# Powered exoskeleton for relearning to walk

**Who needs it**
- Rehabilitation clinics and hospital physiotherapy departments that order from our catalogue. They train people with weak or paralysed legs to stand up, walk and sit down.
- They need a self-contained lower limb exoskeleton with powered hips and knees. The wearer balances on two crutches and a therapist walks behind.
- Some clinics take part in public relays, so it also carries a torch at the left hip.

**The wearer**
- 1.55 to 1.75 m tall, up to 100 kg, hip breadth 340 to 400 mm.
- Moves over from a wheelchair onto a bench. Nothing may stand in front of the legs meanwhile, and no tools are used for this.
- The therapist refits it to the next wearer with at most two sizes of hand key.

**Movement**
- Hip from 15° back to 90° forward; knee from straight to 95°; both at 150°/s.
- Toes must not drag.
- A 100 kg wearer puts no more than 150 N on each crutch to rise.

**Loads**
- Ball of one foot: 1,000 N.
- Shin pressing forward: 500 N. Thigh pressing back: 400 N.
- The therapist's hold at the back: 1,200 N downward.

**Limits**
- At most 800 mm wide at its widest setting, and 30 kg without crutches and torch.
- Two hours of walking on a charge; below 60 V DC.
- Indoors, dry, level floors.

**Safety**
- A stop button within the therapist's reach.
- The legs must not fold when power fails.
- IEC 80601-2-78 applies.

**Must mate with**
- Our crutches (4-pin GX12 plugs) and charger (3-pin GX16 plug).
- The relay torch: 720 mm long, 1 kg, 30 mm across at the foot and 48 mm at 217 mm up. The holder comes off without tools.

**Volume**
- 100 a year.

## Design

**What the joints must hold**

The wearer's weight should go from foot to floor, not through the frame. The frame only moves the joints and steadies the knees and pelvis. That leaves two load cases for the drives.

At the hip, the worst is a leg held straight out. A 100 kg wearer's leg weighs about 16 kg and acts like 6.6 kg at the foot. With my estimate for the machine's own leg, that is 9.81 × (6.6 × 0.87 + 3.8) = 94 N m. At the knee, the worst is rising from the bench. I allow 145 N m per knee and leave the rest to the crutches.

I look at three places for the drives. Motors on the back with cables to the knees would need 145 / 0.05 = 2.9 kN of pull on a pulley of 50 mm radius, across a thigh that changes length by 120 mm. A ball screw along the thigh with a 60 mm crank keeps only a 34 mm lever at the ends of a 110° swing. It then pushes 4.2 kN and fills the length that has to shorten for small wearers. So each powered joint gets its own drive on its axis, outside the leg.

**One drive, four times**

A 0.75 N m frameless motor, 70 mm across, turns a size 25 strain wave gear of 100:1. At 70% efficiency that gives 0.75 × 100 × 0.7 = 52 N m continuously at 7.2 A. Torque follows current: 13 A gives the hip 95 N m and 20 A gives the knee 145 N m, under the 157 N m that the gear bears. For the same 145 N m, a 10:1 planetary stage would need some 16 N m from the motor, where this gear needs 2.1. I set the speed at 178°/s, which is 2,970 rpm at the motor.

A 50 × 80 × 13 crossed roller bearing carries the link in every direction, so one bearing does for the output. The shaft is hollow. A tube that turns with the output leads four wires through the joint, so no loop of cable hangs outside a bending knee.

A spring-applied brake of 2 N m on the motor shaft holds 200 N m at the joint, plus the gear's friction. It closes whenever the 48 V goes. A flat one of 1.3 N m would save 16 mm of drum, but hold only 130 N m: 15 too few for the knee's peak, and 49 too few for a hip under the therapist's hold. A gear of this size bears 284 N m as a rare peak.

**Legs that change length without growing thick**

By the usual body proportions, the thigh is 0.245 of stature: 380 to 429 mm. The hip-to-knee length adjusts from 370 to 490 mm and knee to ankle from 360 to 490 mm.

Under the knee's peak, a round rod as thin as 14 mm would see 145 N m / 269 mm³ = 539 MPa, more than the 503 MPa at which 7075 yields. A 22 mm rod is strong enough but puts 8 mm more between thigh and drive. A flat bar 21.7 mm deep and 14 mm thick has 1,099 mm³ and sees 132 MPa. It slides between acetal liners in a milled channel. Two countersunk M5 screws drop into seats 10 mm apart, so the length cannot creep as it could in a friction clamp. The bars are 7075, left bare, and the links 6061, anodised.

Hard stops are metal on metal. A lug on each link's head meets the ends of the yoke that carries the drive: -21 to 108° at the hip, 0 to 110° at the knee.

**Foot and ankle**

A powered ankle would add a drive at the far end of each leg, where mass costs the hip most. A spring is meant to lift the toes instead. Compressed by 7 mm it pushes about 196 N at 24 mm behind the pin, or 4.7 N m.

With 1,000 N on the ball of the foot, the load stands 112 mm ahead of the ankle and 75 mm inboard of the bar. The ankle bar then bends both ways and sees about 220 MPa, with its wire groove taken off. The neck of the 8 mm footplate sees about 206 MPa. Both are 7075, with 500 MPa to give.

**Holding the wearer**

The shin support swings on a hinge like a gate, shut by a swing bolt with a captive wing nut, so the wearer can move over with both gates open. At its innermost setting, 500 N puts 57 N m on the bracket's two M5 screws. They pry over 9 mm and, with the pull itself, take 3.4 kN each, or 243 MPa in class 12.9. The thigh lies in an open cradle with a strap across the front.

At the back, two bent arms slide in a milled beam and set the hip width. A 6 mm back plate carries the corset and the therapist's handle. The handle is a 20 mm rod. Each leg takes 600 N at 142 mm from its socket: 85 N m / 785 mm³ = 108 MPa, against 193 for 5052. The plate, at its row of countersunk holes, sees at most 380 MPa, which is why it is 7075.

**Making a hundred**

At this volume no metal or plastic piece earns a mould or a die of its own. Drive housings are turned, and links, bars and the legs' brackets milled. Pelvis arms, plates and the box tray are laser-cut, and bent where needed. The covers of legs and pelvis are sintered from nylon powder, which makes their necks and bosses in one piece. Straps and pads are cut from cloth with a velour face, so that hook tape holds anywhere.

Gears, motors, bearings, brakes, sensors, battery and sockets are bought.

**Current and wires**

Walking takes 120 W on average. With cells of 2.6 Ah, a pack would have 245 Wh and give 245 / 120 = 2.0 h only while new. Two hours at 80% of its capacity take 2 × 120 / 0.8 = 300 Wh. So the pack has cells of 3.5 Ah, 13 in series and two abreast: 13 × 3.6 × 7 = 328 Wh in the same space. It reaches 54.6 V when full. Such cells give 10 A each, so the controller keeps the drives under 20 A, or 960 W. The stop button on top of the control box opens two relays in series, which cuts the drives and closes the brakes. Six wires run to each hip and four go on to the knee, with slack under the thigh cover for the telescope.

**Assembly and service**

Each drive is built and tested on the bench, then screwed to its yoke. Beam, arms, plate and box come first, then each leg from the hip down to its foot, then wires, covers and cloth. Drum caps snap off to reach the servo boards. The foot's sensor wires part at a plug behind the ankle.

**Check against the brief**

Not yet in the model that follows: a higher ankle axis, joint guards, a therapist's hold that one hip can bear, and a higher peak current for the hips. All four hold up its release.

- Stature: met. The thigh has 370 to 490 mm. With a 20 mm shoe sole, knees lie 462 to 519 mm over the insole, and the axis reaches 397 to 527 mm. Above about 1.78 m the wearer's knee sits higher than the axis. The higher ankle axis will shift this reach to 444 to 574 mm, which still fits.
- Hip breadth: met, 302 to 442 mm between the links.
- Transfer without tools: met by the gates, which swing open by 90°, with the torch holder off, as it stands over the left thigh.
- Two keys: met, 3 mm for lengths and 6 mm for width.
- Hip range: met, -21 to 108°; with the torch holder on, the left hip stops at about 99°. Knee: met, 0 to 110°. Speed: set at 178°/s, over the 150 asked; whether the motor keeps that up under load on a low battery is to be tested.
- Toe lift: to be tested.
- Crutch load: estimated at 110 N each for 100 kg; to be tested.
- Foot, shin and thigh loads: met by calculation. The cradle sees about 190 MPa. Every step repeats the foot's load, so ankle bar and footplate must still be worked out for fatigue.
- Therapist's hold: met by calculation while the brakes are closed and both feet are down. Handle and plate take 1,200 N. Each hip must then hold 1,200 × 0.298 / 2 = 179 N m, and its brake slips only above 200, or 2 × 200 / 0.298 = 1,342 N at the handle. In walking the brakes are lifted, and the hips' 95 N m hold only 2 × 95 / 0.298 = 638 N. Above that the controller must close the brakes; until it is shown to do so in time, the hold is missed in walking. On one foot it is missed even with the brakes closed: one hip would have to hold 1,200 × 0.298 = 358 N m, above its brake's 200 and its gear's 284. Either the handle must come closer to the hips, or brake and gear must grow; which of them has to be worked out before release.
- Width: met, 744 mm at the widest setting.
- Mass: about 27.4 kg by estimate, with 2.6 kg left for the changes to come. That is too close to call met before they are drawn and the whole is weighed.
- Two hours: a new pack gives 328 / 120 = 2.7 h, and one aged to 80% of its capacity 2.2 h, if walking takes no more than 120 W, which is still to be measured.
- Voltage: met by the full battery, 54.6 V. Braking lifts the bus further; that the 250 W chopper keeps it below 60 V is to be tested. Indoors: met; the box has vents and would not stand rain.
- Stop button: met, at the wearer's back and about 1.27 m above the floor when the wearer stands.
- Power failure: the brakes hold 200 N m. Early in a rise the knee may carry 145, which they hold without the gear's friction; to be tested.
- IEC 80601-2-78: to be tested.
- Crutches, charger and torch: met, with 4-pin GX12 and 3-pin GX16 sockets and a holder bored 0.4 mm wider than the torch. The holder comes off with a thumb screw.

One more shortfall stays open. The hip's 95 N m only just holds a straight leg level, which takes 94 by a partly estimated sum. At longer settings, or under the added weight of ankle block and guards, the knee must bend a little. So the hip's peak current must rise from 13 A toward the knee's 20 A, which the same motor and gear bear.

Two hazards must go; safety is missed until they do. The ankle axis lies 37 mm over the insole, lower than a human ankle, so the shin pad rubs slightly as the ankle bends. Numb skin can get sore there, so the axis must rise to about 0.039 × 1,650 + 20 = 84 mm, on a taller ankle block, with the ankle strap led closer to the shoe to clear it. How spring, stops and sensor wires rise with the block, and how light it can be, has to be worked out. The rim of the hard stops' track is open and can pinch a finger. A guard must close it through the whole swing. Fixed to the drum, a plain one would stand in the link's way; turning with the link, it would run into the bar. So a form that folds or slides together has to be worked out. It may cost a few degrees at the bent end, but none at the straight knee, which has none to spare.

design.py (build123d, millimetres) builds the pieces and their assembly, and ends with product, the parts list, where each made piece names the folder of its shop programs. Its other words: bodies: what moves as one, the first standing still; joins: how the copies of a body hold; joints: a tree, each at 0 in the pose drawn; stops: copies that meet at the end of a range; couples: gears, screws, belts and cables; springs: their two ends; order: each copy with the way it comes from, and how far; show: about six seconds of the product at work; carries: the load of its use; yearly: how many are made in a year; spec: the ratings, loads, sizes and flows of such a product; drives: what moves each axis; tools: tool points with their payload; balances: it walks, flies, swims or balances; harnesses: wires and cables with their ends, holds and runs, cut to length. Part 1 of 4:

FILE: design.py
"""Powered hip and knee rehabilitation exoskeleton, seated on its bench, with a torch holder at the left hip.

Leg pieces are drawn for the right leg; the left ones are their mirror images.
Drives and links: X runs down the link, Y forward, Z outward along the joint's axis from the drive's mounting face.
Pelvis sides, cuffs, shin supports and feet: X outward, Y forward, Z up the link.
"""
import math
from collections import defaultdict
from dataclasses import dataclass, replace
from functools import cache

from build123d import *


# ---------------------------------------------------------------- skeleton
RIGHT, LEFT = 1, -1
SIDES = {RIGHT: "Right", LEFT: "Left"}
LEG_X = 176  # from the middle to each drive's mounting face
THIGH, SHANK, ANKLE_Z = 430, 440, 60
HIP_POSE, KNEE_POSE = 90, 94
SHANK_LEAN = KNEE_POSE - HIP_POSE
HIP_Z = ANKLE_Z + SHANK * math.cos(math.radians(SHANK_LEAN))
ANKLE_Y = -THIGH + SHANK * math.sin(math.radians(SHANK_LEAN))
HIP_RANGE, KNEE_RANGE, ANKLE_RANGE = (-21, 108), (0, 110), (-25, 15)  # from upright stance
WIDTH_TRAVEL, THIGH_TRAVEL, SHANK_TRAVEL = (-5, 65), (-60, 60), (-80, 50)
SHIN_TRAVEL, GATE_SWING, BOLT_SWING = 30, 90, 100

# ---------------------------------------------------------------- drive
RATIO = 100
RATED, HIP_PEAK, KNEE_PEAK = 52, 95, 145  # N m at 7.2, 13 and 20 A, through a gear of 70%; the motor's peak gives 147, the gear bears 157
FIT, GLUE_GAP, PRESS = 0.01, 0.025, 0.006  # on the radius: play of a pilot and of a bonded seat, interference of a bearing
NIP = 0.04  # both seats of the joint bearing are so much shorter than its rings, which the screws therefore clamp
LEAD_IN = -0.5  # a negative corner size is a chamfer
FLANGE_R, RING_R, RING_T, RING_BORE_R = 51.5, 52.5, 4, 35
MOUNT_R, CASE_R, LINK_SCREW_R, STANDOFF_R = 46, 48, 19, 38.3  # bolt circles
MAIN_IN_R, MAIN_OUT_R, MAIN_W = 25, 40, 13  # crossed roller bearing 50 x 80 x 13
MAIN_TOP = RING_T + MAIN_W
ABUT_R, ABUT_Z, PILOT_Z, ORING_Z = 30, MAIN_TOP - NIP, -2.5, 1.6
CUP_Z, CUP_BOSS_R, CUP_BOSS_T, CUP_BORE_R, CUP_SCREW_R, CUP_WASHER_T = 20, 20, 5.3, 10, 15, 2  # flexspline, size 25
SPLINE_R, SPLINE_W, SPLINE_SCREW_R, MESH_R = 42.5, 10, 37.5, 31.75  # circular spline, size 25
SPLINE_Z = CUP_Z + 21.8
HUB_TOP = SPLINE_Z + 12.7  # wave generator with a rigid hub
CASE_Z, CASE_FLANGE_T = SPLINE_Z + 4, 4  # where gear housing and motor housing meet
SEAL_Z, SEAL_R, SEAL_W, SEAL_TRACK_R = HUB_TOP + 0.5, 15, 5, 9.95  # shaft seal 20 x 30 x 5; the bearing passes over its track without touching
FRONT_BEARING, FRONT_BEARING_Z = (20, 32, 7), 61  # 6804
REAR_BEARING, REAR_BEARING_Z = (17, 23, 4), 76.5  # 6703
STATOR_Z, STATOR_R, STACK, WINDING_H, ROTOR_BORE_R = 63, 35, 10, 5, 20  # frameless motor 70 x 10
BARREL_R, BARREL_FROM, BARREL_TOP, END_CAP_TOP, TROUGH_Z, BOSS_R = 41.5, 60, 79, 81.5, 57, 18.5
BRAKE_R, BRAKE_H, BRAKE_COIL_H, BRAKE_PILOT_R, BRAKE_SCREW_R = 28, 30.5, 25.5, 13.5, 23  # spring-applied brake 56 x 30.5
BRAKE_BORE_R, BRAKE_FLAT, BRAKE_HUB_Z, BRAKE_BOSS_R = 7.5, 6.5, (104, 111), 25.8  # a flat on the shaft drives its hub
SHAFT_R, SHAFT_BORE_R, SHAFT_FROM, SHAFT_TO, MAGNET_Z, MAGNET_SEAT_R = 8.5, 5.25, 38.5, 114, 111.5, 6.25
KEY_W, KEY_L, KEY_DEPTH, KEY_Z = 3, 10, 1.8, 48  # key DIN 6885 A 3 x 3, small for its shaft because that is hollow
DOWEL_D, DOWEL_Z, DOWEL_ANGLES = 5, -8, (105, 165, 195, 255)  # two dowels take the torque into the yoke
EYELET_BORE_R, EYELET_R, EYELET_L = 3.5, 5.5, 1.6  # a polished eyelet at each end keeps the wires off the cable tube's rims
TUBE_R, TUBE_WALL, TUBE_FROM, TUBE_TOP, JOINT_MAGNET_T = 4.5, 0.5, PILOT_Z + EYELET_L, 116, 1.5
STANDOFF_H, BOARD_T, SERVO_R = 35, 1.6, 43
SERVO_Z = END_CAP_TOP + STANDOFF_H
LEADS_R, LEADS_ANGLE, BRAKE_LEADS_ANGLE = 33, -15, 70  # where the motor's leads come up, and the brake's come out
NOTCH_R, NOTCH_W = 45, 13  # cable way past the case flanges

# ---------------------------------------------------------------- drum
DRUM_R, WALL, SLEEVE_FROM, SLEEVE_TO = 56, 2.5, 2, 105
CAP_TOP, CAP_ROUND, CAP_WALL, CAP_SPIGOT = 131, 20, 1.5, 8
BEAD, BEAD_Z, BEAD_ARC, CAP_PLAY = 0.8, 100.5, 10, 0.4  # three short beads hold the cap; the sleeve gives between them
PRY_W, PRY_DEPTH = 8, 1.5  # a notch over one bead, for a blade to lift the cap
HIP_NECK = dict(length=79.5, front=16, rear=16, top=32, pry=0)
KNEE_NECK = dict(length=190, front=44, rear=36, top=34, pry=240)

# ---------------------------------------------------------------- links
LINK_IN, LINK_OUT, LINK_W = -20, -1, 44
HEAD_R, LUG_R, RECESS_R, RECESS_Z, LID_T, LID_END = 39, 51, 29, -8, 3, 78
YOKE_IN_R, YOKE_OUT_R, YOKE_Z, SHORT_HORN, LONG_HORN = 40, 53, LINK_IN + LID_T + 0.5, 38, 100
BAR_W, BAR_T, BAR_PLAY, LINER_T = 22, 14, 0.3, 1.5
CHANNEL_L, CHANNEL_ROUND, LIP = 202, 3.5, 4
COLLAR_L, COLLAR_LEG, COLLAR_T = 32, 2.5, 4
CLAMP_AT, CLAMP_SLOT_W, UNCLAMP = (14, 34), 5.5, 4 * 360  # countersunk lock screws, from the bar's tip; so far undone, they clear their seats
WINDOW, WIRE_WAY_W = (42, 73), 12  # cable way through the link
CLIP_ARM, CLIP_LEGS, CLIP_AXIS = 10, 2.4, {"Feed clip": 3.7, "Cable clip": 3.4, "Small clip": 2.1}  # P-clips: cable to screw, both legs, height of the cable
LINK_CLIP_X, BAR_CLIP_X = 78, -76
TICK_PITCH, TICK_L, TICK_W, TICK_DEPTH = 10, 8, 1.1, 0.3  # length scales
GROOVE_Y, GROOVE_W, GROOVE_DEPTH, GROOVE_X = -6.3, 3.2, 3, (-227, -37)  # foot sensor wires
COVER_IN, COVER_OUT, COVER_END, COVER_END_HALF, STRIP_T = 1, 38, 312, 49, 2
SHANK_COVER_OUT, SHANK_COVER_END = 23, 343
CUFF_X, HOOP_W, CUFF_PAD_W, TIE_X, TIE_W = 236, 70, 88, 297, 30

# ---------------------------------------------------------------- straps: padded cloth with a face of loop velour
STRAP_T, TAB_T = 4, 3
TAPE_T, TAPE_W = 1, 5  # edge binding, on one face only
HOOK_TAPE = (32, 64)  # sewn under a strap's end, it holds anywhere on the velour
SPACER_D, SPACER_HOLE = 8, 8.5  # a screw that clamps cloth is tightened on a spacer

# ---------------------------------------------------------------- shin support
SHIN_X, SHIN_MID, SHELL_R, SHELL_FRONT = 119, -96, 90, 62
SHELL_T, SHELL_H, SHIN_PAD_T, SHIN_PAD_Z, CALF_T, CALF_H = 2, 126, 4, (-92, 82), 3, 74
SHIN_FOAM_T = 6
SLIDE_BACK = SHELL_FRONT + CALF_T
SLIDE_T, SLIDE_H, SLIDE_X = 6, 48, (-140, -36)
SLIDE_FRONT = SLIDE_BACK + SLIDE_T
GUIDE_X, GUIDE_Z, KNOB_X, INDEX_PITCH = -74, 16, -71, 10
BRACKET_FRONT, ARM_T, CARRIAGE_T, CARRIAGE_X, CARRIAGE_H = 56, 10, 11, (-91, -51), 54
HINGE_X, HINGE_R, KNUCKLE_Z, LUG_H, LATCH_X, LATCH_Z = 7, 6, (2, 20), 8, -11, -22
HINGE_Y = BRACKET_FRONT + HINGE_R
LEAF_T, NUT_RECESS = 16, 1.5  # the gate's leaf is forked for a swing bolt, whose wing nut sits in a recess
BOLT_Y, BOLT_L, BOLT_EYE_R, BOLT_EYE_T, BOLT_STAKE, WING_NUT_H = 45.5, 40, 7, 7, 1.5, 8  # DIN 444 M6 x 40, its tip staked over the nut

# ---------------------------------------------------------------- foot
FOOT_MID, HEEL_Y, TOE_Y, HEEL_HALF, HEEL_ROUND, BALL_HALF = -82, -68, 176, 46, 35, 60  # a shoe's toe stands out over the low front lip
TREAD_T, PLATE_T, DECK_T, INSOLE_T, TOE_LIP = 3, 8, 10, 2, 5
DECK_Z = TREAD_T + PLATE_T
BLOCK_X, BLOCK_Y, BLOCK_Z = (-23.5, 9.5), (-37, 21), (31, 72)
ANKLE_PIN_D, ANKLE_BUSH_D, ANKLE_BUSH_L, BUSH_FLANGE_T = 12, 14, 9, 1  # a flanged bush in each cheek
TAIL_L, STOP_LANDS, POCKET_Z, EYE_FRONT = 28, (15.5, -11), 42, 14  # the bar's tail stops flat on a land of the block, either way
SPRING_Y, SPRING_D, SPRING_WIRE, SPRING_COILS, SPRING_FREE = -24, 15, 2.5, 9, 56  # 4.7 N m hold the foot level
SPRING_L = ANKLE_Z - DECK_Z
SENSOR_Y, SENSOR_R, SENSOR_H = (-28, 112), 12, 6
HEEL_CUP_T, STRAP_GRIP, STRAP_PLATE_T, STRAP_SCREW_PITCH = 3, 3, 2, 18  # a plate and two screws squeeze each foot strap to the grip
ANKLE_STRAP_AT, ANKLE_STRAP_LEAN, ANKLE_STRAP_H, ANKLE_STRAP_W = (-8, 41), 17, 99, 54
TOE_STRAP_AT, TOE_STRAP_LEAN, TOE_STRAP_H, TOE_STRAP_W = (112, 29), 15, 55, 44

# ---------------------------------------------------------------- pelvis and back
BACK_Y, BACK_T, BACK_HALF, SPINE_HALF, BACK_Z = 128, 6, 108, 62, (490, 935)
SLOT_X, CHEST_Z, WAIST_Z, BELLY_Z, BACK_PAD_Z = 94, (760, 858), (657, 749), (597, 730), (455, 742)
ARM_RISE, PELVIS_T, PELVIS_H, PELVIS_BEND, PELVIS_Y, PELVIS_NOSE, PELVIS_TIP = 114, 12, 56, 25, 144, 30, -166
BEAM_Z = HIP_Z + ARM_RISE
BEAM_L, BEAM_H, BEAM_T, BEAM_SCREW_Z, WIDTH_LOCK_X = 280, 78, 22.2, 33.7, (96, 117)
BOX_Y, BOX_Z = BACK_Y + BACK_T + BEAM_T + LINER_T, 480
BOX_HALF, BOX_H, BOX_D, TRAY_T, BOX_COVER_T, BOARD_RISE = 83, 335, 82, 2, 3, 8
POWER_BOARD, POWER_Z, MAIN_BOARD, MAIN_Z, BOARD_MARGIN = (90, 100), 60, (100, 56), 150, 5
BATTERY, BATTERY_Z, LEG_CABLE_Z, BOX_CLIP_X = (165, 70, 58), 234, 40, 76
PANEL_Y, PANEL_PITCH, CRUTCH_X = 42, 48, 62
HANDLE_D, HANDLE_X, HANDLE_Z, HANDLE_REACH, HANDLE_BEND = 20, 97, 722, 164, 60
HANDLE_FOOT_H, HANDLE_FOOT_T, HANDLE_SCREW_PITCH = 22, 12, 23
BELT_BAR_X, BELT_BAR_T, BELT_SCREW_PITCH, BELT_GRIP, CUSHION_T = 42, 3, 44, 7, 6  # two bars clamp back pad and waist band to the plate
# Pelvis cover sections: station, width, half height, corner radius.
PELVIS_COVER_ROWS = [(42, 30, 21, 9), (34, 37, 27, 12), (0, 42, 33, 15), (-60, 50, 35, 19), (PELVIS_BEND - PELVIS_Y, 48, 35, 19)]

# ---------------------------------------------------------------- torch holder and bench
TORCH_AT, TORCH_FOOT, TORCH_L, CUP_TOP, TORCH_SLEEVE_TOP = (111, -300, 607), 113, 720, 171, 330
TONGUE_T, TONGUE_H, TONGUE_Y, SOCKET_Y, THUMB_Y = 8, 24, (1, 82), 44, 62
SEAT_Z = HIP_Z - DRUM_R

PITCH = {3: 0.5, 4: 0.7, 5: 0.8, 6: 1.0, 8: 1.25}
UP, DOWN = (0, 0, 1), (0, 0, -1)
PLUS_X, MINUS_X, PLUS_Y, MINUS_Y = (1, 0, 0), (-1, 0, 0), (0, 1, 0), (0, -1, 0)
ON_BASE, HANGING = (Align.CENTER, Align.CENTER, Align.MIN), (Align.CENTER, Align.CENTER, Align.MAX)
DRILL_POINT = math.tan(math.radians(20))  # height of a 140 degree point over its radius


# ================================================================ drawing aids
def polar(r, angle):
    return r * math.cos(math.radians(angle)), r * math.sin(math.radians(angle))


def circle_of(r, angles, z):
    return [(*polar(r, angle), z) for angle in angles]


def segments(points, closed=True):
    """Lines and arcs (start, end, radius) through corners (x, y, size). A size rounds its corner, a negative one chamfers it; a positive radius turns left."""
    corners = []
    for k, point in enumerate(points):
        at, size = Vector(*point[:2]), point[2] if len(point) > 2 else 0
        if not size:
            corners.append((at, at, 0))
            continue
        before, after = (at - Vector(*points[k - 1][:2])).normalized(), (Vector(*points[(k + 1) % len(points)][:2]) - at).normalized()
        turn = math.atan2(before.cross(after).Z, before.dot(after))
        back = size * math.tan(abs(turn) / 2) if size > 0 else -size
        corners.append((at - before * back, at + after * back, math.copysign(size, turn) if size > 0 else 0))
    run = []
    for k, corner in enumerate(corners):
        run.append(corner)
        if closed or k + 1 < len(corners):
            run.append((corner[1], corners[(k + 1) % len(corners)][0], 0))
    return [(a, b, r) for a, b, r in run if (b - a).length > 1e-6]


def outline(points):
    """The face inside these corners."""
    if sum(a[0] * b[1] - a[1] * b[0] for a, b in zip(points, [*points[1:], points[0]])) < 0:
        points = points[::-1]
    edges = []
    for a, b, r in segments(points):
        if r:
            sag = math.copysign(abs(r) - math.sqrt(max(r * r - (b - a).length ** 2 / 4, 0)), r)
            edges.append(Edge.make_three_point_arc(a, (a + b) / 2 + (b - a).normalized().cross(Vector(UP)) * sag, b))
        else:
            edges.append(Edge.make_line(a, b))
    return Face(Wire(edges))


def oblong(x, y, r=0):
    return outline([(x[0], y[0], r), (x[1], y[0], r), (x[1], y[1], r), (x[0], y[1], r)])


def about(half, middle=0):
    return middle - half, middle + half


def sector(r, start, end):
    steps = [start + (end - start) * k / 4 for k in range(5)]
    return outline([(0, 0), *(polar(2 * r, angle) for angle in steps)])


def layer(shape, start, end, plane=Plane.XY, mode=Mode.ADD):
    """Extrudes a sketch between two heights over a plane."""
    return extrude(plane.offset(start) * shape, end - start, dir=plane.z_dir, mode=mode)


def turned(profile, mode=Mode.ADD):
    """Revolves corners (radius, height, size) about Z."""
    return revolve(Plane.XZ * outline(profile), Axis.Z, mode=mode)


def ring(inner, outer, start, end, edge=0):
    return [(inner, start, edge), (outer, start, edge), (outer, end, edge), (inner, end, edge)]


def other_hand(part):
    with BuildPart() as left:
        mirror(part, Plane.XZ)
    return left.part


@dataclass
class Holes:
    """Equal holes: their mouths, the way in, diameter and depth; kind is "drill", "tap", "ream", or "seat" for countersinks over a slot."""
    at: list
    along: tuple
    d: float
    depth: float
    kind: str = "drill"
    blind: bool = False
    counterbore: tuple = (0, 0)
    countersink: float = 0

    @property
    def core(self):
        return round(self.d - PITCH[self.d] + 0.001, 1) if self.kind == "tap" else self.d

    @property
    def drilled(self):
        return self.depth + (3 * PITCH[self.d] if self.blind and self.kind == "tap" else 0)

    def cut(self):
        r, (wide, deep), sink = self.d / 2, self.counterbore, self.countersink / 2
        mouth = [(wide / 2, 0), (wide / 2, deep), (r, deep)] if wide else [(sink, 0), (r, sink - r)] if sink else [(r, 0)]
        run_out = [(self.core / 2, self.depth), (self.core / 2, self.drilled)] if self.drilled > self.depth else []
        tip = self.drilled + self.blind * self.core / 2 * DRILL_POINT
        tool = Solid.revolve(Plane.XZ * outline([(0, 0), *mouth, (r, self.depth), *run_out, (0, tip)]), 360, Axis.Z)
        with Locations(*(Plane(at, z_dir=self.along) for at in self.at)):
            add(tool, mode=Mode.SUBTRACT)

    def hand(self, side):
        return replace(self, at=[(x, side * y, z) for x, y, z in self.at], along=(self.along[0], side * self.along[1], self.along[2]))

    def heads(self, side=RIGHT, grip=0):
        """Where the screws' heads bear: in the counterbore, or grip before the mouth."""
        holes = self.hand(side)
        way = Vector(holes.along)
        return [Plane(Vector(at) + way * (self.counterbore[1] - grip), z_dir=-way).location for at in holes.at]

    def threads(self):
        way = Vector(self.along) * self.depth
        return [{"male": False, "d": self.d, "pitch": PITCH[self.d], "from": at, "to": tuple(Vector(at) + way)} for at in self.at if self.kind == "tap"]


def drill(table):
    for holes in table.values():
        holes.cut()


def clearance(at, along, thread, depth, sunk=False, counterbore=(0, 0)):
    """Clearance holes; a countersink takes the head of ISO 10642."""
    return Holes(at, along, {3: 3.4, 4: 4.5, 5: 5.5, 6: 6.6, 8: 9}[thread], depth, counterbore=counterbore, countersink=round(2.24 * thread, 2) * sunk)


@dataclass
class Strip:
    """Sheet or webbing bent about parallel lines: thickness, and its middle line as a start, a heading and moves (a length, or a radius and an angle to the left)."""
    t: float
    start: tuple
    heading: float
    moves: list
    plane: Plane = None

    @classmethod
    def through(cls, t, points, plane=None):
        run = segments(points, closed=False)
        moves = [(abs(r), math.degrees(2 * math.asin((b - a).length / 2 / r))) if r else (b - a).length for a, b, r in run]
        way = run[0][1] - run[0][0]
        return cls(t, points[0], math.degrees(math.atan2(way.Y, way.X)), moves, plane)

    @classmethod
    def arc(cls, t, centre, r, middle, half):
        return cls(t, tuple(Vector(centre) + Vector(polar(r, middle - half)))[:2], middle - half + 90, [(r, 2 * half)])

    def stations(self):
        """Point and heading at the start of each move, and at the end."""
        at, heading = Vector(self.start), self.heading
        found = [(at, heading)]
        for move in self.moves:
            if isinstance(move, tuple):
                r, angle = move
                at, heading = at + Vector(polar(2 * r * math.sin(math.radians(abs(angle) / 2)), heading + angle / 2)), heading + angle
            else:
                at = at + Vector(polar(move, heading))
            found.append((at, heading))
        return found

    def patch(self, k, t, half, middle=None):
        """A strip that lies on the outside of bend k."""
        (at, heading), (r, angle) = self.stations()[k], self.moves[k]
        inward = heading + math.copysign(90, angle)
        return Strip.arc(t, at + Vector(polar(r, inward)), r + (self.t + t) / 2, inward + 180 + angle / 2 if middle is None else middle, half)

    def beside(self, t, hand, first=0, last=None, gap=0):
        """A strip that runs beside this one from move first up to move last, on the left (1) or right (-1)."""
        (at, heading), rise = self.stations()[first], hand * ((self.t + t) / 2 + gap)
        moves = [(move[0] - rise * math.copysign(1, move[1]), move[1]) if isinstance(move, tuple) else move for move in self.moves[first:last]]
        return Strip(t, tuple(at + Vector(polar(rise, heading + 90)))[:2], heading, moves)

    def binding(self, hand, first=0, last=None):
        return self.beside(TAPE_T, hand, first, last)

    def shortened(self, by):
        """The strip without so much at each end."""
        def part_of(move, length):
            return (move[0], math.copysign(math.degrees(length / move[0]), move[1])) if isinstance(move, tuple) else length

        moves = list(self.moves)
        for k in (0, -1):
            moves[k] = part_of(moves[k], (moves[k][0] * math.radians(abs(moves[k][1])) if isinstance(moves[k], tuple) else moves[k]) - by)
        at, heading = replace(self, moves=[part_of(self.moves[0], by)]).stations()[-1]
        return Strip(self.t, tuple(at)[:2], heading, moves)

    def seat(self, k, along, hand):
        """A place on the left or right face, so far along straight k: X runs with the strip, Z off its face."""
        at, heading = self.stations()[k]
        way, off = Vector(polar(1, heading)), Vector(polar(1, heading + 90 * hand))
        return Plane(at + way * along + off * self.t / 2, x_dir=way, z_dir=off).location

    def section(self):
        stations, edges = self.stations(), []
        sides = [[at + Vector(polar(self.t / 2, heading + turn)) for at, heading in stations] for turn in (90, -90)]
        for side in sides:
            for k, move in enumerate(self.moves):
                bent = isinstance(move, tuple)
                edges.append(Edge.make_tangent_arc(side[k], polar(1, stations[k][1]), side[k + 1]) if bent else Edge.make_line(side[k], side[k + 1]))
        return Face(Wire([*edges, *(Edge.make_line(sides[0][k], sides[1][k]) for k in (0, -1))]))

    def solid(self, span, corner=0):
        plane, stations = self.plane or Plane.XY, self.stations()
        with BuildPart() as strip:
            layer(self.section(), *span, plane)
            for (at, heading), turn in ((stations[0], 0), (stations[-1], 180)) if corner else ():
                tip = Plane(plane.location * Pos(at) * Rot(0, 0, heading + turn) * Rot(90, 0, 0))
                for z, way in zip(span, (1, -1)):
                    waste = [(-0.3, z - way), (corner, z - way), (corner, z), (0, z, corner), (0, z + way * corner), (-0.3, z + way * corner)]
                    layer(outline(waste), *about(self.t / 2 + 3), tip, Mode.SUBTRACT)
        return strip.part

    def border(self, span, corner):
        """Only a tape's width all round the edge."""
        with BuildPart() as tape:
            add(self.solid(span, corner))
            add(replace(self.shortened(TAPE_W), t=2 * self.t).solid((span[0] + TAPE_W, span[1] - TAPE_W), max(corner - TAPE_W, 0)), mode=Mode.SUBTRACT)
        return tape.part


# ================================================================ drive
def spaced(count, first=0):
    return [first + k * 360 / count for k in range(count)]


CASE_ANGLES, SLEEVE_ANGLES = (22.5, 112.5, -112.5, -22.5), (67.5, 157.5, -157.5, -67.5)
HIP_YOKE, KNEE_YOKE = (180 - SHORT_HORN, 180 + LONG_HORN), (180 - LONG_HORN, 180 + SHORT_HORN)
WAIST_R, WAIST, FLANGE_GAP = 35, (20, 31), (RING_T + 10, CASE_Z - 7)

GEAR_HOUSING = [
    (MAIN_OUT_R, RING_T, LEAD_IN), (FLANGE_R, RING_T, LEAD_IN), (FLANGE_R, FLANGE_GAP[0]), (SPLINE_R, FLANGE_GAP[0]), (SPLINE_R, WAIST[0]),
    (WAIST_R, WAIST[0]), (WAIST_R, WAIST[1]), (SPLINE_R, WAIST[1]), (SPLINE_R, FLANGE_GAP[1]), (FLANGE_R, FLANGE_GAP[1]), (FLANGE_R, CASE_Z, LEAD_IN),
    (SPLINE_R + FIT, CASE_Z, LEAD_IN), (SPLINE_R + FIT, SPLINE_Z), (WAIST_R - 2, SPLINE_Z, LEAD_IN), (WAIST_R - 2, ABUT_Z, LEAD_IN), (MAIN_OUT_R, ABUT_Z)]
GEAR_HOUSING_HOLES = {
    "mount": Holes(circle_of(MOUNT_R, spaced(12), RING_T), UP, 4, 10, "tap"),
    "dowel": Holes(circle_of(MOUNT_R, DOWEL_ANGLES, RING_T), UP, DOWEL_D - 0.02, 10, "ream"),
    "spline": Holes(circle_of(SPLINE_SCREW_R, spaced(12), SPLINE_Z), DOWN, 4, SPLINE_Z - WAIST[1], "tap"),
    "case": Holes(circle_of(CASE_R, sorted(CASE_ANGLES + SLEEVE_ANGLES), CASE_Z), DOWN, 3, 7, "tap")}
CABLE_NOTCH = oblong((-FLANGE_R - 10, -NOTCH_R), about(NOTCH_W / 2), 4.5)


def make_gear_housing():
    with BuildPart() as housing:
        turned(GEAR_HOUSING)
        layer(CABLE_NOTCH, WAIST[1], CASE_Z, mode=Mode.SUBTRACT)
        drill(GEAR_HOUSING_HOLES)
    return housing.part


BEARING_RING = ring(RING_BORE_R, RING_R, 0, RING_T, LEAD_IN)
BEARING_RING_HOLES = {
    "mount": clearance(circle_of(MOUNT_R, spaced(12), 0), UP, 4, RING_T, sunk=True),
    "dowel": Holes(circle_of(MOUNT_R, DOWEL_ANGLES, 0), UP, DOWEL_D + 0.05, RING_T, "ream")}


def make_bearing_ring():
    with BuildPart() as clamp:
        turned(BEARING_RING)
        drill(BEARING_RING_HOLES)
    return clamp.part


TUBE_SEAT_R = TUBE_R + GLUE_GAP
OUTPUT_FLANGE = [
    (TUBE_SEAT_R, TUBE_FROM), (EYELET_R, TUBE_FROM), (EYELET_R, PILOT_Z, LEAD_IN), (MAIN_IN_R + PRESS, PILOT_Z, LEAD_IN), (MAIN_IN_R + PRESS, ABUT_Z), (ABUT_R, ABUT_Z),
    (ABUT_R, CUP_Z - 1, LEAD_IN), (CUP_BOSS_R, CUP_Z - 1), (CUP_BOSS_R, CUP_Z), (CUP_BORE_R - FIT, CUP_Z), (CUP_BORE_R - FIT, CUP_Z + 4, LEAD_IN), (TUBE_SEAT_R, CUP_Z + 4, LEAD_IN)]
OUTPUT_FLANGE_HOLES = {
    "link": Holes(circle_of(LINK_SCREW_R, spaced(8, 22.5), PILOT_Z), UP, 5, 12, "tap", blind=True),
    "cup": Holes(circle_of(CUP_SCREW_R, spaced(8), CUP_Z), DOWN, 6, 10.5, "tap", blind=True)}


def make_output_flange():
    with BuildPart() as flange:
        turned(OUTPUT_FLANGE)
        drill(OUTPUT_FLANGE_HOLES)
    return flange.part


SEAL_RING_R, ORING_GROOVE_R = RING_BORE_R - 0.2, RING_BORE_R - 1.25  # groove for an O-ring 67 x 1.5
SEAL_RING = [
    (MAIN_IN_R + 0.025, LINK_OUT, LEAD_IN), (SEAL_RING_R, LINK_OUT, -0.3), (SEAL_RING_R, ORING_Z - 1), (ORING_GROOVE_R, ORING_Z - 1), (ORING_GROOVE_R, ORING_Z + 1),
    (SEAL_RING_R, ORING_Z + 1), (SEAL_RING_R, RING_T - 0.4, -0.3), (ABUT_R, RING_T - 0.4), (ABUT_R - 0.4, RING_T), (MAIN_IN_R + 0.025, RING_T, LEAD_IN)]


def make_seal_ring():
    """Carries the output seal, and holds the joint bearing's inner ring against its shoulder."""
    with BuildPart() as spacer:
        turned(SEAL_RING)
    return spacer.part


CUP_WASHER_HOLES = {"cup": clearance(circle_of(CUP_SCREW_R, spaced(8), CUP_WASHER_T), DOWN, 6, CUP_WASHER_T)}


def make_cup_washer():
    with BuildPart() as washer:
        turned(ring(CUP_BORE_R, CUP_BOSS_R, 0, CUP_WASHER_T))
        drill(CUP_WASHER_HOLES)
    return washer.part


BOSS_TOP, STATOR_SEAT_R, FRONT_SEAT_R = FRONT_BEARING_Z + FRONT_BEARING[2], STATOR_R + GLUE_GAP, FRONT_BEARING[1] / 2 + 0.015  # a bonded slip fit
MOTOR_HOUSING = [
    (SPLINE_R + FIT, CASE_Z, LEAD_IN), (FLANGE_R, CASE_Z, LEAD_IN), (FLANGE_R, CASE_Z + CASE_FLANGE_T, LEAD_IN), (SPLINE_R + 2, CASE_Z + CASE_FLANGE_T),
    (SPLINE_R + 2, BARREL_FROM, -1), (BARREL_R, BARREL_FROM), (BARREL_R, BARREL_TOP, LEAD_IN), (STATOR_SEAT_R, BARREL_TOP, LEAD_IN), (STATOR_SEAT_R, BOSS_TOP),
    (FRONT_SEAT_R, BOSS_TOP, LEAD_IN), (FRONT_SEAT_R, FRONT_BEARING_Z), (SEAL_R - 1, FRONT_BEARING_Z), (SEAL_R - 1, SEAL_Z + SEAL_W),
    (SEAL_R, SEAL_Z + SEAL_W), (SEAL_R, SEAL_Z, LEAD_IN), (SPLINE_R + FIT, SEAL_Z)]
MOTOR_HOUSING_HOLES = {
    "case": clearance(circle_of(CASE_R, CASE_ANGLES, CASE_Z + CASE_FLANGE_T), DOWN, 3, CASE_FLANGE_T),
    "sleeve": clearance(circle_of(CASE_R, SLEEVE_ANGLES, CASE_Z + CASE_FLANGE_T), DOWN, 3, CASE_FLANGE_T),
    "end cap": Holes(circle_of(STANDOFF_R, spaced(4, 45), BARREL_TOP), DOWN, 3, 7, "tap", blind=True)}


def make_motor_housing():
    with BuildPart() as housing:
        turned(MOTOR_HOUSING)
        turned(ring(BOSS_R, STATOR_SEAT_R, STATOR_Z, BOSS_TOP), Mode.SUBTRACT)  # stator seat
        turned(ring(BOSS_R, STATOR_R - 1, TROUGH_Z, STATOR_Z), Mode.SUBTRACT)  # room for the end winding
        layer(CABLE_NOTCH, CASE_Z, BARREL_FROM, mode=Mode.SUBTRACT)
        drill(MOTOR_HOUSING_HOLES)
    return housing.part


WAVE_Z, BRAKE_PILOT_TOP = REAR_BEARING_Z + REAR_BEARING[2], END_CAP_TOP + 1.5
END_CAP = [
    (REAR_BEARING[1] / 2, REAR_BEARING_Z, -0.3), (STATOR_R - FIT, REAR_BEARING_Z, LEAD_IN), (STATOR_R - FIT, BARREL_TOP), (BARREL_R, BARREL_TOP), (BARREL_R, END_CAP_TOP, -0.3),
    (BRAKE_PILOT_R - FIT, END_CAP_TOP), (BRAKE_PILOT_R - FIT, BRAKE_PILOT_TOP, LEAD_IN), (10, BRAKE_PILOT_TOP), (10, WAVE_Z + 0.5), (REAR_BEARING[1] / 2, WAVE_Z + 0.5)]
BRAKE_ANGLES = spaced(3, 15)
END_CAP_HOLES = {
    "standoff": clearance(circle_of(STANDOFF_R, spaced(4, 45), END_CAP_TOP), DOWN, 3, END_CAP_TOP - BARREL_TOP),
    "brake": Holes(circle_of(BRAKE_SCREW_R, BRAKE_ANGLES, END_CAP_TOP), DOWN, 3, END_CAP_TOP - REAR_BEARING_Z, "tap"),
    "motor lead": Holes(circle_of(LEADS_R, [LEADS_ANGLE], END_CAP_TOP), DOWN, 8, END_CAP_TOP - REAR_BEARING_Z)}


def make_end_cap():
    with BuildPart() as cap:
        turned(END_CAP)
        turned(ring(BRAKE_BOSS_R, STATOR_R - 1, REAR_BEARING_Z, BARREL_TOP), Mode.SUBTRACT)  # room for the end winding
        drill(END_CAP_HOLES)
    return cap.part


CIRCLIP_R, ROTOR_TOP = 8.1, STATOR_Z + STACK + 2  # groove for DIN 471 17 x 1
FRONT_JOURNAL_R, REAR_JOURNAL_R = FRONT_BEARING[0] / 2 + PRESS / 2, REAR_BEARING[0] / 2 + PRESS / 2  # k5, for thin rings
MOTOR_SHAFT = [
    (SHAFT_BORE_R, SHAFT_FROM), (SHAFT_R - FIT, SHAFT_FROM, LEAD_IN), (SHAFT_R - FIT, SPLINE_Z - 1.1), (CIRCLIP_R, SPLINE_Z - 1.1), (CIRCLIP_R, SPLINE_Z), (SHAFT_R - FIT, SPLINE_Z),
    (SHAFT_R - FIT, HUB_TOP), (SEAL_TRACK_R, HUB_TOP, LEAD_IN), (SEAL_TRACK_R, FRONT_BEARING_Z - 0.5), (FRONT_JOURNAL_R, FRONT_BEARING_Z), (FRONT_JOURNAL_R, BOSS_TOP),
    (11.5, BOSS_TOP), (11.5, BOSS_TOP + 1), (ROTOR_BORE_R - 0.015, BOSS_TOP + 1, LEAD_IN), (ROTOR_BORE_R - 0.015, ROTOR_TOP), (21.5, ROTOR_TOP), (21.5, ROTOR_TOP + 1),
    (9.3, ROTOR_TOP + 1), (9.3, REAR_BEARING_Z), (REAR_JOURNAL_R, REAR_BEARING_Z), (REAR_JOURNAL_R, WAVE_Z + 0.5, -0.3), (BRAKE_BORE_R - GLUE_GAP, WAVE_Z + 0.5),
    (BRAKE_BORE_R - GLUE_GAP, MAGNET_Z, -0.3), (MAGNET_SEAT_R, MAGNET_Z), (MAGNET_SEAT_R, SHAFT_TO, -0.3), (SHAFT_BORE_R, SHAFT_TO)]
KEY_OUTLINE = oblong(about(KEY_W / 2), about(KEY_L / 2, KEY_Z), KEY_W / 2)
FLAT_OUTLINE = oblong(about(BRAKE_BORE_R), (BRAKE_HUB_Z[0] - 0.5, SHAFT_TO))


def make_motor_shaft():
    with BuildPart() as shaft:
        turned(MOTOR_SHAFT)
        layer(KEY_OUTLINE, -SHAFT_R, KEY_DEPTH - SHAFT_R, Plane.XZ, Mode.SUBTRACT)
        layer(FLAT_OUTLINE, -SHAFT_R, -BRAKE_FLAT, Plane.XZ, Mode.SUBTRACT)
    return shaft.part


def make_cable_tube():
    """Turns with the output: guards the wires from the motor shaft, and carries the joint's magnet up to the servo board."""
    with BuildPart() as tube:
        turned(ring(TUBE_R - TUBE_WALL, TUBE_R, TUBE_FROM, TUBE_TOP))
    return tube.part


BUS_IN_PEG, BUS_OUT_PEG = (-24, 0), (0, 27.5)  # pegs of the Micro-Fit 3.0 headers
SERVO_HOLES = {
    "standoff": Holes(circle_of(STANDOFF_R, spaced(4, 45), BOARD_T), DOWN, 3.2, BOARD_T),
    "peg": Holes([(*peg, BOARD_T) for peg in (BUS_IN_PEG, BUS_OUT_PEG)], DOWN, 3, BOARD_T)}


def make_servo_board():
    with BuildPart() as board:
        turned(ring(EYELET_R, SERVO_R, 0, BOARD_T))
        layer(Rot(0, 0, LEADS_ANGLE) * oblong((LEADS_R - 8, SERVO_R + 10), about(5), 5), 0, BOARD_T, mode=Mode.SUBTRACT)
        drill(SERVO_HOLES)
    return board.part


# ================================================================ drum
DRUM_BORE_R, BEAD_SPAN = DRUM_R - WALL, (BEAD_Z - 0.9, BEAD_Z + 1.3)
SPIGOT_R, SPIGOT_Z, SNAP_GROOVE_R = DRUM_BORE_R - CAP_PLAY, SLEEVE_TO - CAP_SPIGOT, DRUM_BORE_R - BEAD - 0.05
BEAD_SECTION = [(DRUM_BORE_R + 0.5, BEAD_Z - 1.8), (DRUM_BORE_R - BEAD, BEAD_Z - 0.5), (DRUM_BORE_R - BEAD, BEAD_Z), (DRUM_BORE_R + 0.5, BEAD_Z + 2.6)]
DRUM_CAP = [
    (SPIGOT_R - 1.8, SPIGOT_Z), (SPIGOT_R - 0.7, SPIGOT_Z), (SPIGOT_R, SPIGOT_Z + 1.5), (SPIGOT_R, BEAD_SPAN[0]), (SNAP_GROOVE_R, BEAD_SPAN[0]), (SNAP_GROOVE_R, BEAD_SPAN[1]),
    (SPIGOT_R, BEAD_SPAN[1]), (SPIGOT_R, SLEEVE_TO), (DRUM_R, SLEEVE_TO, LEAD_IN), (DRUM_R, CAP_TOP, CAP_ROUND), (0, CAP_TOP), (0, CAP_TOP - CAP_WALL),
    (SPIGOT_R - 1.8, CAP_TOP - CAP_WALL, CAP_ROUND - 4.5)]
SLEEVE_LUG_T = 4
SLEEVE_HOLES = {"lug": clearance(circle_of(CASE_R, SLEEVE_ANGLES, CASE_Z + CASE_FLANGE_T + SLEEVE_LUG_T), DOWN, 3, SLEEVE_LUG_T)}


def make_drum_cap():
    with BuildPart() as cap:
        turned(DRUM_CAP)
    return cap.part


@cache
def drum_sleeve(length, front, rear, top, pry):
    """The red drum, with the neck that leads the wires in from the link above."""
    lug_z, opening = CASE_Z + CASE_FLANGE_T, min(front - WALL, LINK_W / 2 + 2)
    with BuildPart() as sleeve:
        with Locations((0, 0, SLEEVE_FROM)):
            Cylinder(DRUM_R, SLEEVE_TO - SLEEVE_FROM, align=ON_BASE)
        layer(outline([(-rear, SLEEVE_FROM, 1), (front, SLEEVE_FROM, 1), (front, top, -6), (-rear, top, -6)]), -length, 0, Plane.YZ)
        room = [(WALL - rear, SLEEVE_FROM + 2), (front - WALL, SLEEVE_FROM + 2), (front - WALL, top - WALL, -4.5), (WALL - rear, top - WALL, -4.5)]
        layer(outline(room), -length, 0, Plane.YZ, Mode.SUBTRACT)
        layer(oblong((-length, 0), about(opening)), SLEEVE_FROM, SLEEVE_FROM + 2, mode=Mode.SUBTRACT)
        turned([(0, SLEEVE_FROM), (DRUM_BORE_R + 0.6, SLEEVE_FROM), (DRUM_BORE_R, SLEEVE_FROM + 0.6), (DRUM_BORE_R, SLEEVE_TO), (0, SLEEVE_TO)], Mode.SUBTRACT)
        for angle in spaced(3, -BEAD_ARC / 2):
            revolve(Plane.XZ.rotated((0, 0, angle)) * outline(BEAD_SECTION), Axis.Z, BEAD_ARC)
        for angle in SLEEVE_ANGLES:
            layer(Rot(0, 0, angle) * oblong((NOTCH_R, DRUM_R - 1), about(5), 1.5), lug_z, lug_z + SLEEVE_LUG_T)
        layer(Rot(0, 0, pry) * oblong((0, DRUM_R + 1), about(PRY_W / 2)), SLEEVE_TO - PRY_DEPTH, SLEEVE_TO, mode=Mode.SUBTRACT)
        drill(SLEEVE_HOLES)
    return sleeve.part


def make_hip_sleeve():
    return drum_sleeve(**HIP_NECK)


def make_right_knee_sleeve():
    return drum_sleeve(**KNEE_NECK)


def make_left_knee_sleeve():
    return other_hand(make_right_knee_sleeve())


# ================================================================ links
@dataclass
class Telescope:
    """A link: its length, where the tip of its bar stands, the bar's travel, and the two stop faces of its lug in degrees."""
    end: float
    tip: float
    travel: tuple
    lug: tuple

    def slot(self):
        """The first and the last place of a lock screw."""
        return [self.tip + at + end for at, end in zip(CLAMP_AT, self.travel)]


THIGH_LINK = Telescope(285, 145, THIGH_TRAVEL, (HIP_YOKE[1] - 360 - HIP_RANGE[0], HIP_YOKE[0] - HIP_RANGE[1]))
SHANK_LINK = Telescope(320, 200, SHANK_TRAVEL, (KNEE_YOKE[1] - 360 + KNEE_RANGE[1], KNEE_YOKE[0] + KNEE_RANGE[0]))
LID_SCREWS = [polar((HEAD_R + RECESS_R) / 2, angle) for angle in (120, 240)] + [(LID_END - 10, y) for y in about(14)]
COLLAR_SCREWS = [(x, y) for x in (-8, 8 - COLLAR_L) for y in about(16)]
STRIP_SCREWS, CUFF_SCREWS = (100, 190), [(x, y) for x in about(9) for y in about(17.2)]
SHANK_COVER_SCREWS = [(x, y) for x in (124, 278) for y in about(17.2)]
BRACKET_SCREWS_X, BRACKET_SCREWS_Z = -11, (25, 11)


def link_holes(link):
    first, last = link.slot()
    return {
        "lock": Holes([(x, 0, LINK_IN) for x in range(first, last + 1, TICK_PITCH)], UP, 4.8, -BAR_T - LINK_IN, "seat", countersink=11.2),  # ISO 10642 M5
        "output": clearance(circle_of(LINK_SCREW_R, spaced(8, 22.5), RECESS_Z), UP, 5, PILOT_Z - RECESS_Z),
        "lid": Holes([(x, y, LINK_IN + LID_T) for x, y in LID_SCREWS], UP, 3, 6, "tap", blind=True),
        "clip": Holes([(LINK_CLIP_X, CLIP_ARM, LINK_OUT)], DOWN, 4, 7, "tap", blind=True),
        "collar": Holes([(link.end + x, y, LINK_OUT) for x, y in COLLAR_SCREWS], DOWN, 3, 7, "tap", blind=True)}


THIGH_LINK_HOLES = link_holes(THIGH_LINK) | {
    "strip": Holes([(x, y, LINK_OUT) for x in STRIP_SCREWS for y in about(18)], DOWN, 3, 7, "tap", blind=True),
    "cuff": Holes([(CUFF_X + x, y, LINK_IN) for x, y in CUFF_SCREWS], UP, 4, 10.5, "tap", blind=True)}
SHANK_LINK_HOLES = link_holes(SHANK_LINK) | {
    "cover": clearance([(x, y, LINK_IN) for x, y in SHANK_COVER_SCREWS], UP, 3, LINK_OUT - LINK_IN, counterbore=(6, 3)),
    "shin bracket": Holes([(SHIN_X - z, LINK_W / 2, BRACKET_SCREWS_X) for z in BRACKET_SCREWS_Z], MINUS_Y, 5, 14, "tap", blind=True)}


def outer_link(link, holes):
    collar, channel, lid_floor = link.end - COLLAR_L, link.end - CHANNEL_L, LINK_IN + LID_T
    first, last = link.slot()
    with BuildPart() as part:
        with BuildSketch(Plane.XY.offset(LINK_IN)) as plan:
            Circle(LUG_R)
            add(sector(LUG_R, *link.lug), mode=Mode.INTERSECT)
            Circle(HEAD_R)
            add(oblong((HEAD_R - 3, link.end), about(LINK_W / 2)))
            fillet([v for v in plan.vertices() if abs(math.hypot(v.X, v.Y) - HEAD_R) < 0.01], 4.2)
            fillet([v for v in plan.vertices() if abs(math.hypot(v.X, v.Y) - LUG_R) < 0.01 and abs(abs(v.Y) - LINK_W / 2) < 0.01], 6)
            for y in about(LINK_W / 2 - COLLAR_LEG + 10):  # seat of the collar
                add(oblong((collar - 4.2, link.end + 10), about(10, y), 4.2), mode=Mode.SUBTRACT)
        extrude(amount=LINK_OUT - LINK_IN)
        layer(oblong((-LUG_R, LID_END), about(LUG_R + 1)), LINK_IN, lid_floor, mode=Mode.SUBTRACT)
        with BuildSketch(Plane.XY.offset(lid_floor)):  # room for screw heads and wires
            Circle(RECESS_R)
            add(oblong((0, WINDOW[1]), about(WIRE_WAY_W / 2), 4.5))
        extrude(amount=RECESS_Z - lid_floor, mode=Mode.SUBTRACT)
        layer(oblong(WINDOW, about(WIRE_WAY_W / 2), 4.5), LINK_IN, LINK_OUT, mode=Mode.SUBTRACT)
        Cylinder(11, -2 * LINK_IN, mode=Mode.SUBTRACT)
        with Locations((0, 0, PILOT_Z)):
            Cylinder(MAIN_IN_R + 0.025, 5, align=ON_BASE, mode=Mode.SUBTRACT)
        layer(oblong((channel, link.end - LIP), about(BAR_W / 2 + LINER_T), CHANNEL_ROUND), -BAR_T, LINK_OUT, mode=Mode.SUBTRACT)
        layer(oblong((collar, link.end), about(BAR_W / 2 + 0.2)), -BAR_T, LINK_OUT, mode=Mode.SUBTRACT)
        layer(oblong((first - 2.5, last + 2.5), about(CLAMP_SLOT_W / 2), 2.2), LINK_IN, -BAR_T, mode=Mode.SUBTRACT)  # its ends stop the lock screws
        drill(holes)
    return part.part


@cache
def make_right_thigh_link():
    return outer_link(THIGH_LINK, THIGH_LINK_HOLES)


def make_left_thigh_link():
    return other_hand(make_right_thigh_link())


@cache
def make_right_shank_link():
    return outer_link(SHANK_LINK, SHANK_LINK_HOLES)


def make_left_shank_link():
    return other_hand(make_right_shank_link())


LID_HOLES = {"screw": clearance([(x, y, 0) for x, y in LID_SCREWS], UP, 3, LID_T, sunk=True)}


def make_head_lid():
    """Covers the output screws, and closes the track of the hard stops toward the wearer."""
    with BuildPart() as lid:
        with BuildSketch() as plan:
            Circle(YOKE_OUT_R)
            add(oblong((0, LID_END - 0.5), about(LINK_W / 2), 2))
            fillet([v for v in plan.vertices() if abs(math.hypot(v.X, v.Y) - YOKE_OUT_R) < 0.01], 12)
        extrude(amount=LID_T)
        drill(LID_HOLES)
    return lid.part


COLLAR_HOLES = {"screw": clearance([(x, y, LINK_OUT + COLLAR_T) for x, y in COLLAR_SCREWS], DOWN, 3, COLLAR_T, sunk=True)}


def make_link_collar():
    with BuildPart() as collar:
        layer(oblong((-COLLAR_L, 0), about(LINK_W / 2)), LINK_IN, LINK_OUT + COLLAR_T)
        layer(oblong((-COLLAR_L, 0), about(LINK_W / 2 - COLLAR_LEG + 0.05)), LINK_IN, LINK_OUT, mode=Mode.SUBTRACT)
        layer(oblong((-COLLAR_L, 0), about(BAR_W / 2 + 0.2)), LINK_OUT, 0.15, mode=Mode.SUBTRACT)
        drill(COLLAR_HOLES)
    return collar.part


def make_slide_liner():
    with BuildPart() as liner:
        Box(CHANNEL_L - LIP - 2 * CHANNEL_ROUND, BAR_T + LINK_OUT - 0.2, LINER_T)
    return liner.part


def yoke_dowels(horns, z):
    angles = [a for a in DOWEL_ANGLES if horns[0] < a < horns[1]]
    return circle_of(MOUNT_R, (angles[0], angles[-1]), z)


def yoke_holes(horns):
    return {
        "yoke": clearance(circle_of(MOUNT_R, [a for a in spaced(12) if horns[0] < a < horns[1]], YOKE_Z), UP, 4, -YOKE_Z, counterbore=(7.5, 5.5)),
        "dowel": Holes(yoke_dowels(horns, YOKE_Z), UP, DOWEL_D + 0.05, -YOKE_Z, "ream")}


def clamp_holes(tip):
    return Holes([(tip + x, 0, -BAR_T) for x in CLAMP_AT], UP, 5, BAR_T, "tap")


def ticks(link, length):
    """Where the scale's lines lie on a bar; they are read at the link's mouth."""
    return [link.end - length - step for step in range(link.travel[0], link.travel[1] + 1, TICK_PITCH)]


def engrave(places):
    for x in places:
        layer(oblong(about(TICK_W / 2, x), about(TICK_L / 2), TICK_W / 2), -BAR_T, TICK_DEPTH - BAR_T, mode=Mode.SUBTRACT)


def yoked_bar(horns, stem):
    """A bar with the yoke that carries a drive; the ends of the yoke are the joint's hard stops."""
    with BuildPart() as bar:
        with BuildSketch() as yoke:
            Circle(YOKE_OUT_R)
            Circle(YOKE_IN_R, mode=Mode.SUBTRACT)
            add(sector(YOKE_OUT_R, *horns), mode=Mode.INTERSECT)
            fillet([v for v in yoke.vertices() if math.hypot(v.X, v.Y) < YOKE_IN_R + 0.01], 4)
        extrude(amount=YOKE_Z)
        with BuildSketch() as plan:
            add(outline(stem))
            Circle(MOUNT_R, mode=Mode.SUBTRACT)
            add(yoke.sketch)
            fillet([v for v in plan.vertices() if abs(math.hypot(v.X, v.Y) - YOKE_OUT_R) < 0.01 and abs(v.Y) < 26], 8)
        extrude(amount=-BAR_T)
    return bar.part


BAR_HALF = (BAR_W - BAR_PLAY) / 2
KNEE_BAR_TIP, ANKLE_BAR_TIP = THIGH_LINK.tip - THIGH, SHANK_LINK.tip - SHANK
KNEE_BAR_HOLES = yoke_holes(KNEE_YOKE) | {"clamp": clamp_holes(KNEE_BAR_TIP), "clip": Holes([(BAR_CLIP_X, 6, 0)], DOWN, 4, 7, "tap", blind=True)}
PELVIS_SCREWS = [(y, z) for y in (8, -38) for z in about(11)]
HIP_BAR_HOLES = yoke_holes(HIP_YOKE) | {"pelvis": clearance([(-ARM_RISE - z, y, -BAR_T) for y, z in PELVIS_SCREWS], UP, 6, BAR_T, counterbore=(11, 7.5))}


@cache
def make_right_knee_bar():
    half = [(-30, 25), (-82, BAR_HALF, 20), (KNEE_BAR_TIP, BAR_HALF, 4)]
    with BuildPart() as bar:
        add(yoked_bar(KNEE_YOKE, half + [(x, -y, *r) for x, y, *r in half[::-1]]))
        engrave(ticks(THIGH_LINK, THIGH))
        drill(KNEE_BAR_HOLES)
    return bar.part


def make_left_knee_bar():
    return other_hand(make_right_knee_bar())


@cache
def make_right_hip_bar():
    top = -ARM_RISE - 20
    with BuildPart() as bar:
        add(yoked_bar(HIP_YOKE, [(-30, 17), (top, 17, 8), (top, -47, 8), (20 - ARM_RISE, -47, 8), (-72, -17, 12), (-30, -17)]))
        layer(oblong(about(14, -ARM_RISE), (-28, -2), 7), -BAR_T, 0, mode=Mode.SUBTRACT)
        drill(HIP_BAR_HOLES)
    return bar.part


def make_left_hip_bar():
    return other_hand(make_right_hip_bar())

ANKLE_BAR_HOLES = {
    "clamp": clamp_holes(ANKLE_BAR_TIP),
    "clip": Holes([(ANKLE_BAR_TIP + 5.5, GROOVE_Y + CLIP_ARM, 0)], DOWN, 4, 7, "tap", blind=True),
    "pin": Holes([(0, 0, 0)], DOWN, ANKLE_PIN_D + 0.02, BAR_T, "ream", countersink=ANKLE_PIN_D + 0.8),
    "set screw": Holes([(0, EYE_FRONT, -BAR_T / 2)], MINUS_Y, 4, EYE_FRONT - 5, "tap")}


@cache
def make_right_ankle_bar():
    def level(depth, y):
        """The point at y that lies depth under the ankle's axis, as the shank leans."""
        return (depth - y * math.sin(math.radians(SHANK_LEAN))) / math.cos(math.radians(SHANK_LEAN)), y

    def flank(end, x):
        """The point at x of the tail's face that lies on its land at this end of the range."""
        lean = math.radians(ANKLE_RANGE[end])
        return x, (STOP_LANDS[end] + x * math.sin(lean)) / math.cos(lean)

    heel = SPRING_Y - SPRING_D / 2
    with BuildPart() as bar:
        layer(outline([(ANKLE_BAR_TIP, BAR_HALF, 4), (-12, BAR_HALF, 8), (-5, EYE_FRONT, 4), (5, EYE_FRONT), flank(0, 8), (*flank(0, TAIL_L), 1), (*flank(1, TAIL_L), 1),
                       (*level(0, flank(1, 1)[1]), 4.2), (*level(0, heel), 1), (-4, heel, 3), (-13, -BAR_HALF, 8), (ANKLE_BAR_TIP, -BAR_HALF, 4)]), -BAR_T, 0)
        layer(oblong(GROOVE_X, about(GROOVE_W / 2, GROOVE_Y), GROOVE_W / 2), -GROOVE_DEPTH, 0, mode=Mode.SUBTRACT)
        layer(Pos(GROOVE_X[1] - GROOVE_W / 2, GROOVE_Y) * Rot(0, 0, -35) * oblong((-GROOVE_W / 2, 14), about(GROOVE_W / 2), GROOVE_W / 2), -GROOVE_DEPTH, 0, mode=Mode.SUBTRACT)
        engrave(ticks(SHANK_LINK, SHANK))
        drill(ANKLE_BAR_HOLES)
    return bar.part


def make_left_ankle_bar():
    return other_hand(make_right_ankle_bar())


# ================================================================ link covers
COVER_SCREWS = [(x, 44) for x in (80, 165)]
COVER_GAP_R = DRUM_R + 1


def thigh_plan(inset=0):
    half = [(20, 43 - inset), (115, 53.5 - inset, 600), (COVER_END + inset, COVER_END_HALF - inset)]
    return outline(half + [(x, -y, *r) for x, y, *r in half[::-1]])


def make_thigh_cover():
    with BuildPart() as cover:
        for inset, edge, mode in ((0, 7, Mode.ADD), (WALL, 5.5, Mode.SUBTRACT)):
            with BuildPart(mode=mode) as body:
                layer(thigh_plan(inset), COVER_IN, COVER_OUT - inset)
                chamfer([e for e in body.edges().group_by(Axis.Z)[-1] if abs(e.center().Y) > 1], edge)
                Cylinder(COVER_GAP_R + inset, 3 * COVER_OUT, mode=Mode.SUBTRACT)
        for x, y in COVER_SCREWS:
            for side in SIDES:
                layer(oblong(about(4, x), about(4.2, side * y), 3), COVER_IN, COVER_OUT - 6.5)
                layer(oblong(about(1, x), about(4, side * (y - 1))), COVER_IN + 15, COVER_OUT - 4.6)
                with Locations((x, side * y, COVER_IN)):
                    Cylinder(1.15, 10, align=ON_BASE, mode=Mode.SUBTRACT)
    return cover.part


STRIP_HOLES = {
    "link": clearance([(x, 18, STRIP_T / 2) for x in STRIP_SCREWS], DOWN, 3, STRIP_T),
    "cover": clearance([(x, y, -STRIP_T / 2) for x, y in COVER_SCREWS], UP, 3, STRIP_T)}


def make_cover_strip():
    """Closes the thigh cover toward the leg, one on each side of the link."""
    edge, collar = LINK_W / 2 + 0.5, THIGH_LINK.end - COLLAR_L - 1
    with BuildPart() as strip:
        layer(thigh_plan(), *about(STRIP_T / 2))
        layer(outline([(0, 16), (88, 16), (92, 13), (collar, 13, 2), (collar, edge, 1), (COVER_END, edge, 2), (COVER_END, 60), (0, 60)]), *about(STRIP_T / 2), mode=Mode.INTERSECT)
        Cylinder(COVER_GAP_R, 2 * STRIP_T, mode=Mode.SUBTRACT)
        drill(STRIP_HOLES)
    return strip.part


@cache
def make_right_shank_cover():
    wall = 2

    def plan(inset):
        end = SHANK_COVER_END - inset
        return outline([(30, 29 - inset), (125, 39 - inset, 600), (255, 34 - inset, 700), (end, 19 - inset, 7 - inset), (end, inset - 19, 7 - inset),
                        (265, inset - 31, 600), (140, inset - 32, 700), (30, inset - 22)])

    with BuildPart() as cover:
        for inset, edge, mode in ((0, 4, Mode.ADD), (wall, 2.8, Mode.SUBTRACT)):
            with BuildPart(mode=mode) as body:
                layer(plan(inset), LINK_OUT + inset, SHANK_COVER_OUT - inset)
                chamfer([e for e in body.edges().group_by(Axis.Z)[-1] if e.center().X > 31], edge)
                Cylinder(COVER_GAP_R + inset, 3 * SHANK_COVER_OUT, mode=Mode.SUBTRACT)
        layer(oblong((COVER_GAP_R + wall + 1, SHANK_LINK.end - COLLAR_L), about(LINK_W / 2 - 1)), LINK_OUT, LINK_OUT + wall, mode=Mode.SUBTRACT)
        layer(oblong((SHANK_LINK.end - COLLAR_L - 0.5, SHANK_LINK.end + 0.5), about(LINK_W)), LINK_OUT, LINK_OUT + COLLAR_T + 0.4, mode=Mode.SUBTRACT)  # over the collar
        layer(oblong((SHANK_LINK.end, SHANK_COVER_END), about(BAR_W / 2 + 1)), LINK_OUT, LINK_OUT + wall, mode=Mode.SUBTRACT)  # over the bar
        layer(oblong((SHANK_LINK.end, SHANK_COVER_END), (-LINK_W, 0)), LINK_OUT, LINK_OUT + COLLAR_T + 0.4, mode=Mode.SUBTRACT)  # clears the sole wires on a short shank
        with Locations(*((x, y, LINK_OUT) for x, y in SHANK_COVER_SCREWS)):
            Cylinder(4, SHANK_COVER_OUT - LINK_OUT - 1, align=ON_BASE)
            Cylinder(1.15, 12, align=ON_BASE, mode=Mode.SUBTRACT)
    return cover.part


def make_left_shank_cover():
    return other_hand(make_right_shank_cover())


# ================================================================ thigh cuff
# The hoop is an open cradle behind the thigh. Pad and strap are drawn lapped for a girth of 450, and let out to 600.
HOOP_T, CUFF_PAD_T, CUFF_GRIP = 4, 4, 3.5  # the hoop clamps the strap's tail to the link
CUFF_FLOOR, CUFF_INNER, CUFF_SHOULDER, CUFF_SLOPE, HOOP_RISE, HOOP_RISE_X = -70, -156, 36, 22, 20, -115
STRAP_ROOT, CUFF_OUTER = LINK_IN - STRAP_T / 2, LINK_IN - CUFF_GRIP - HOOP_T - CUFF_PAD_T / 2
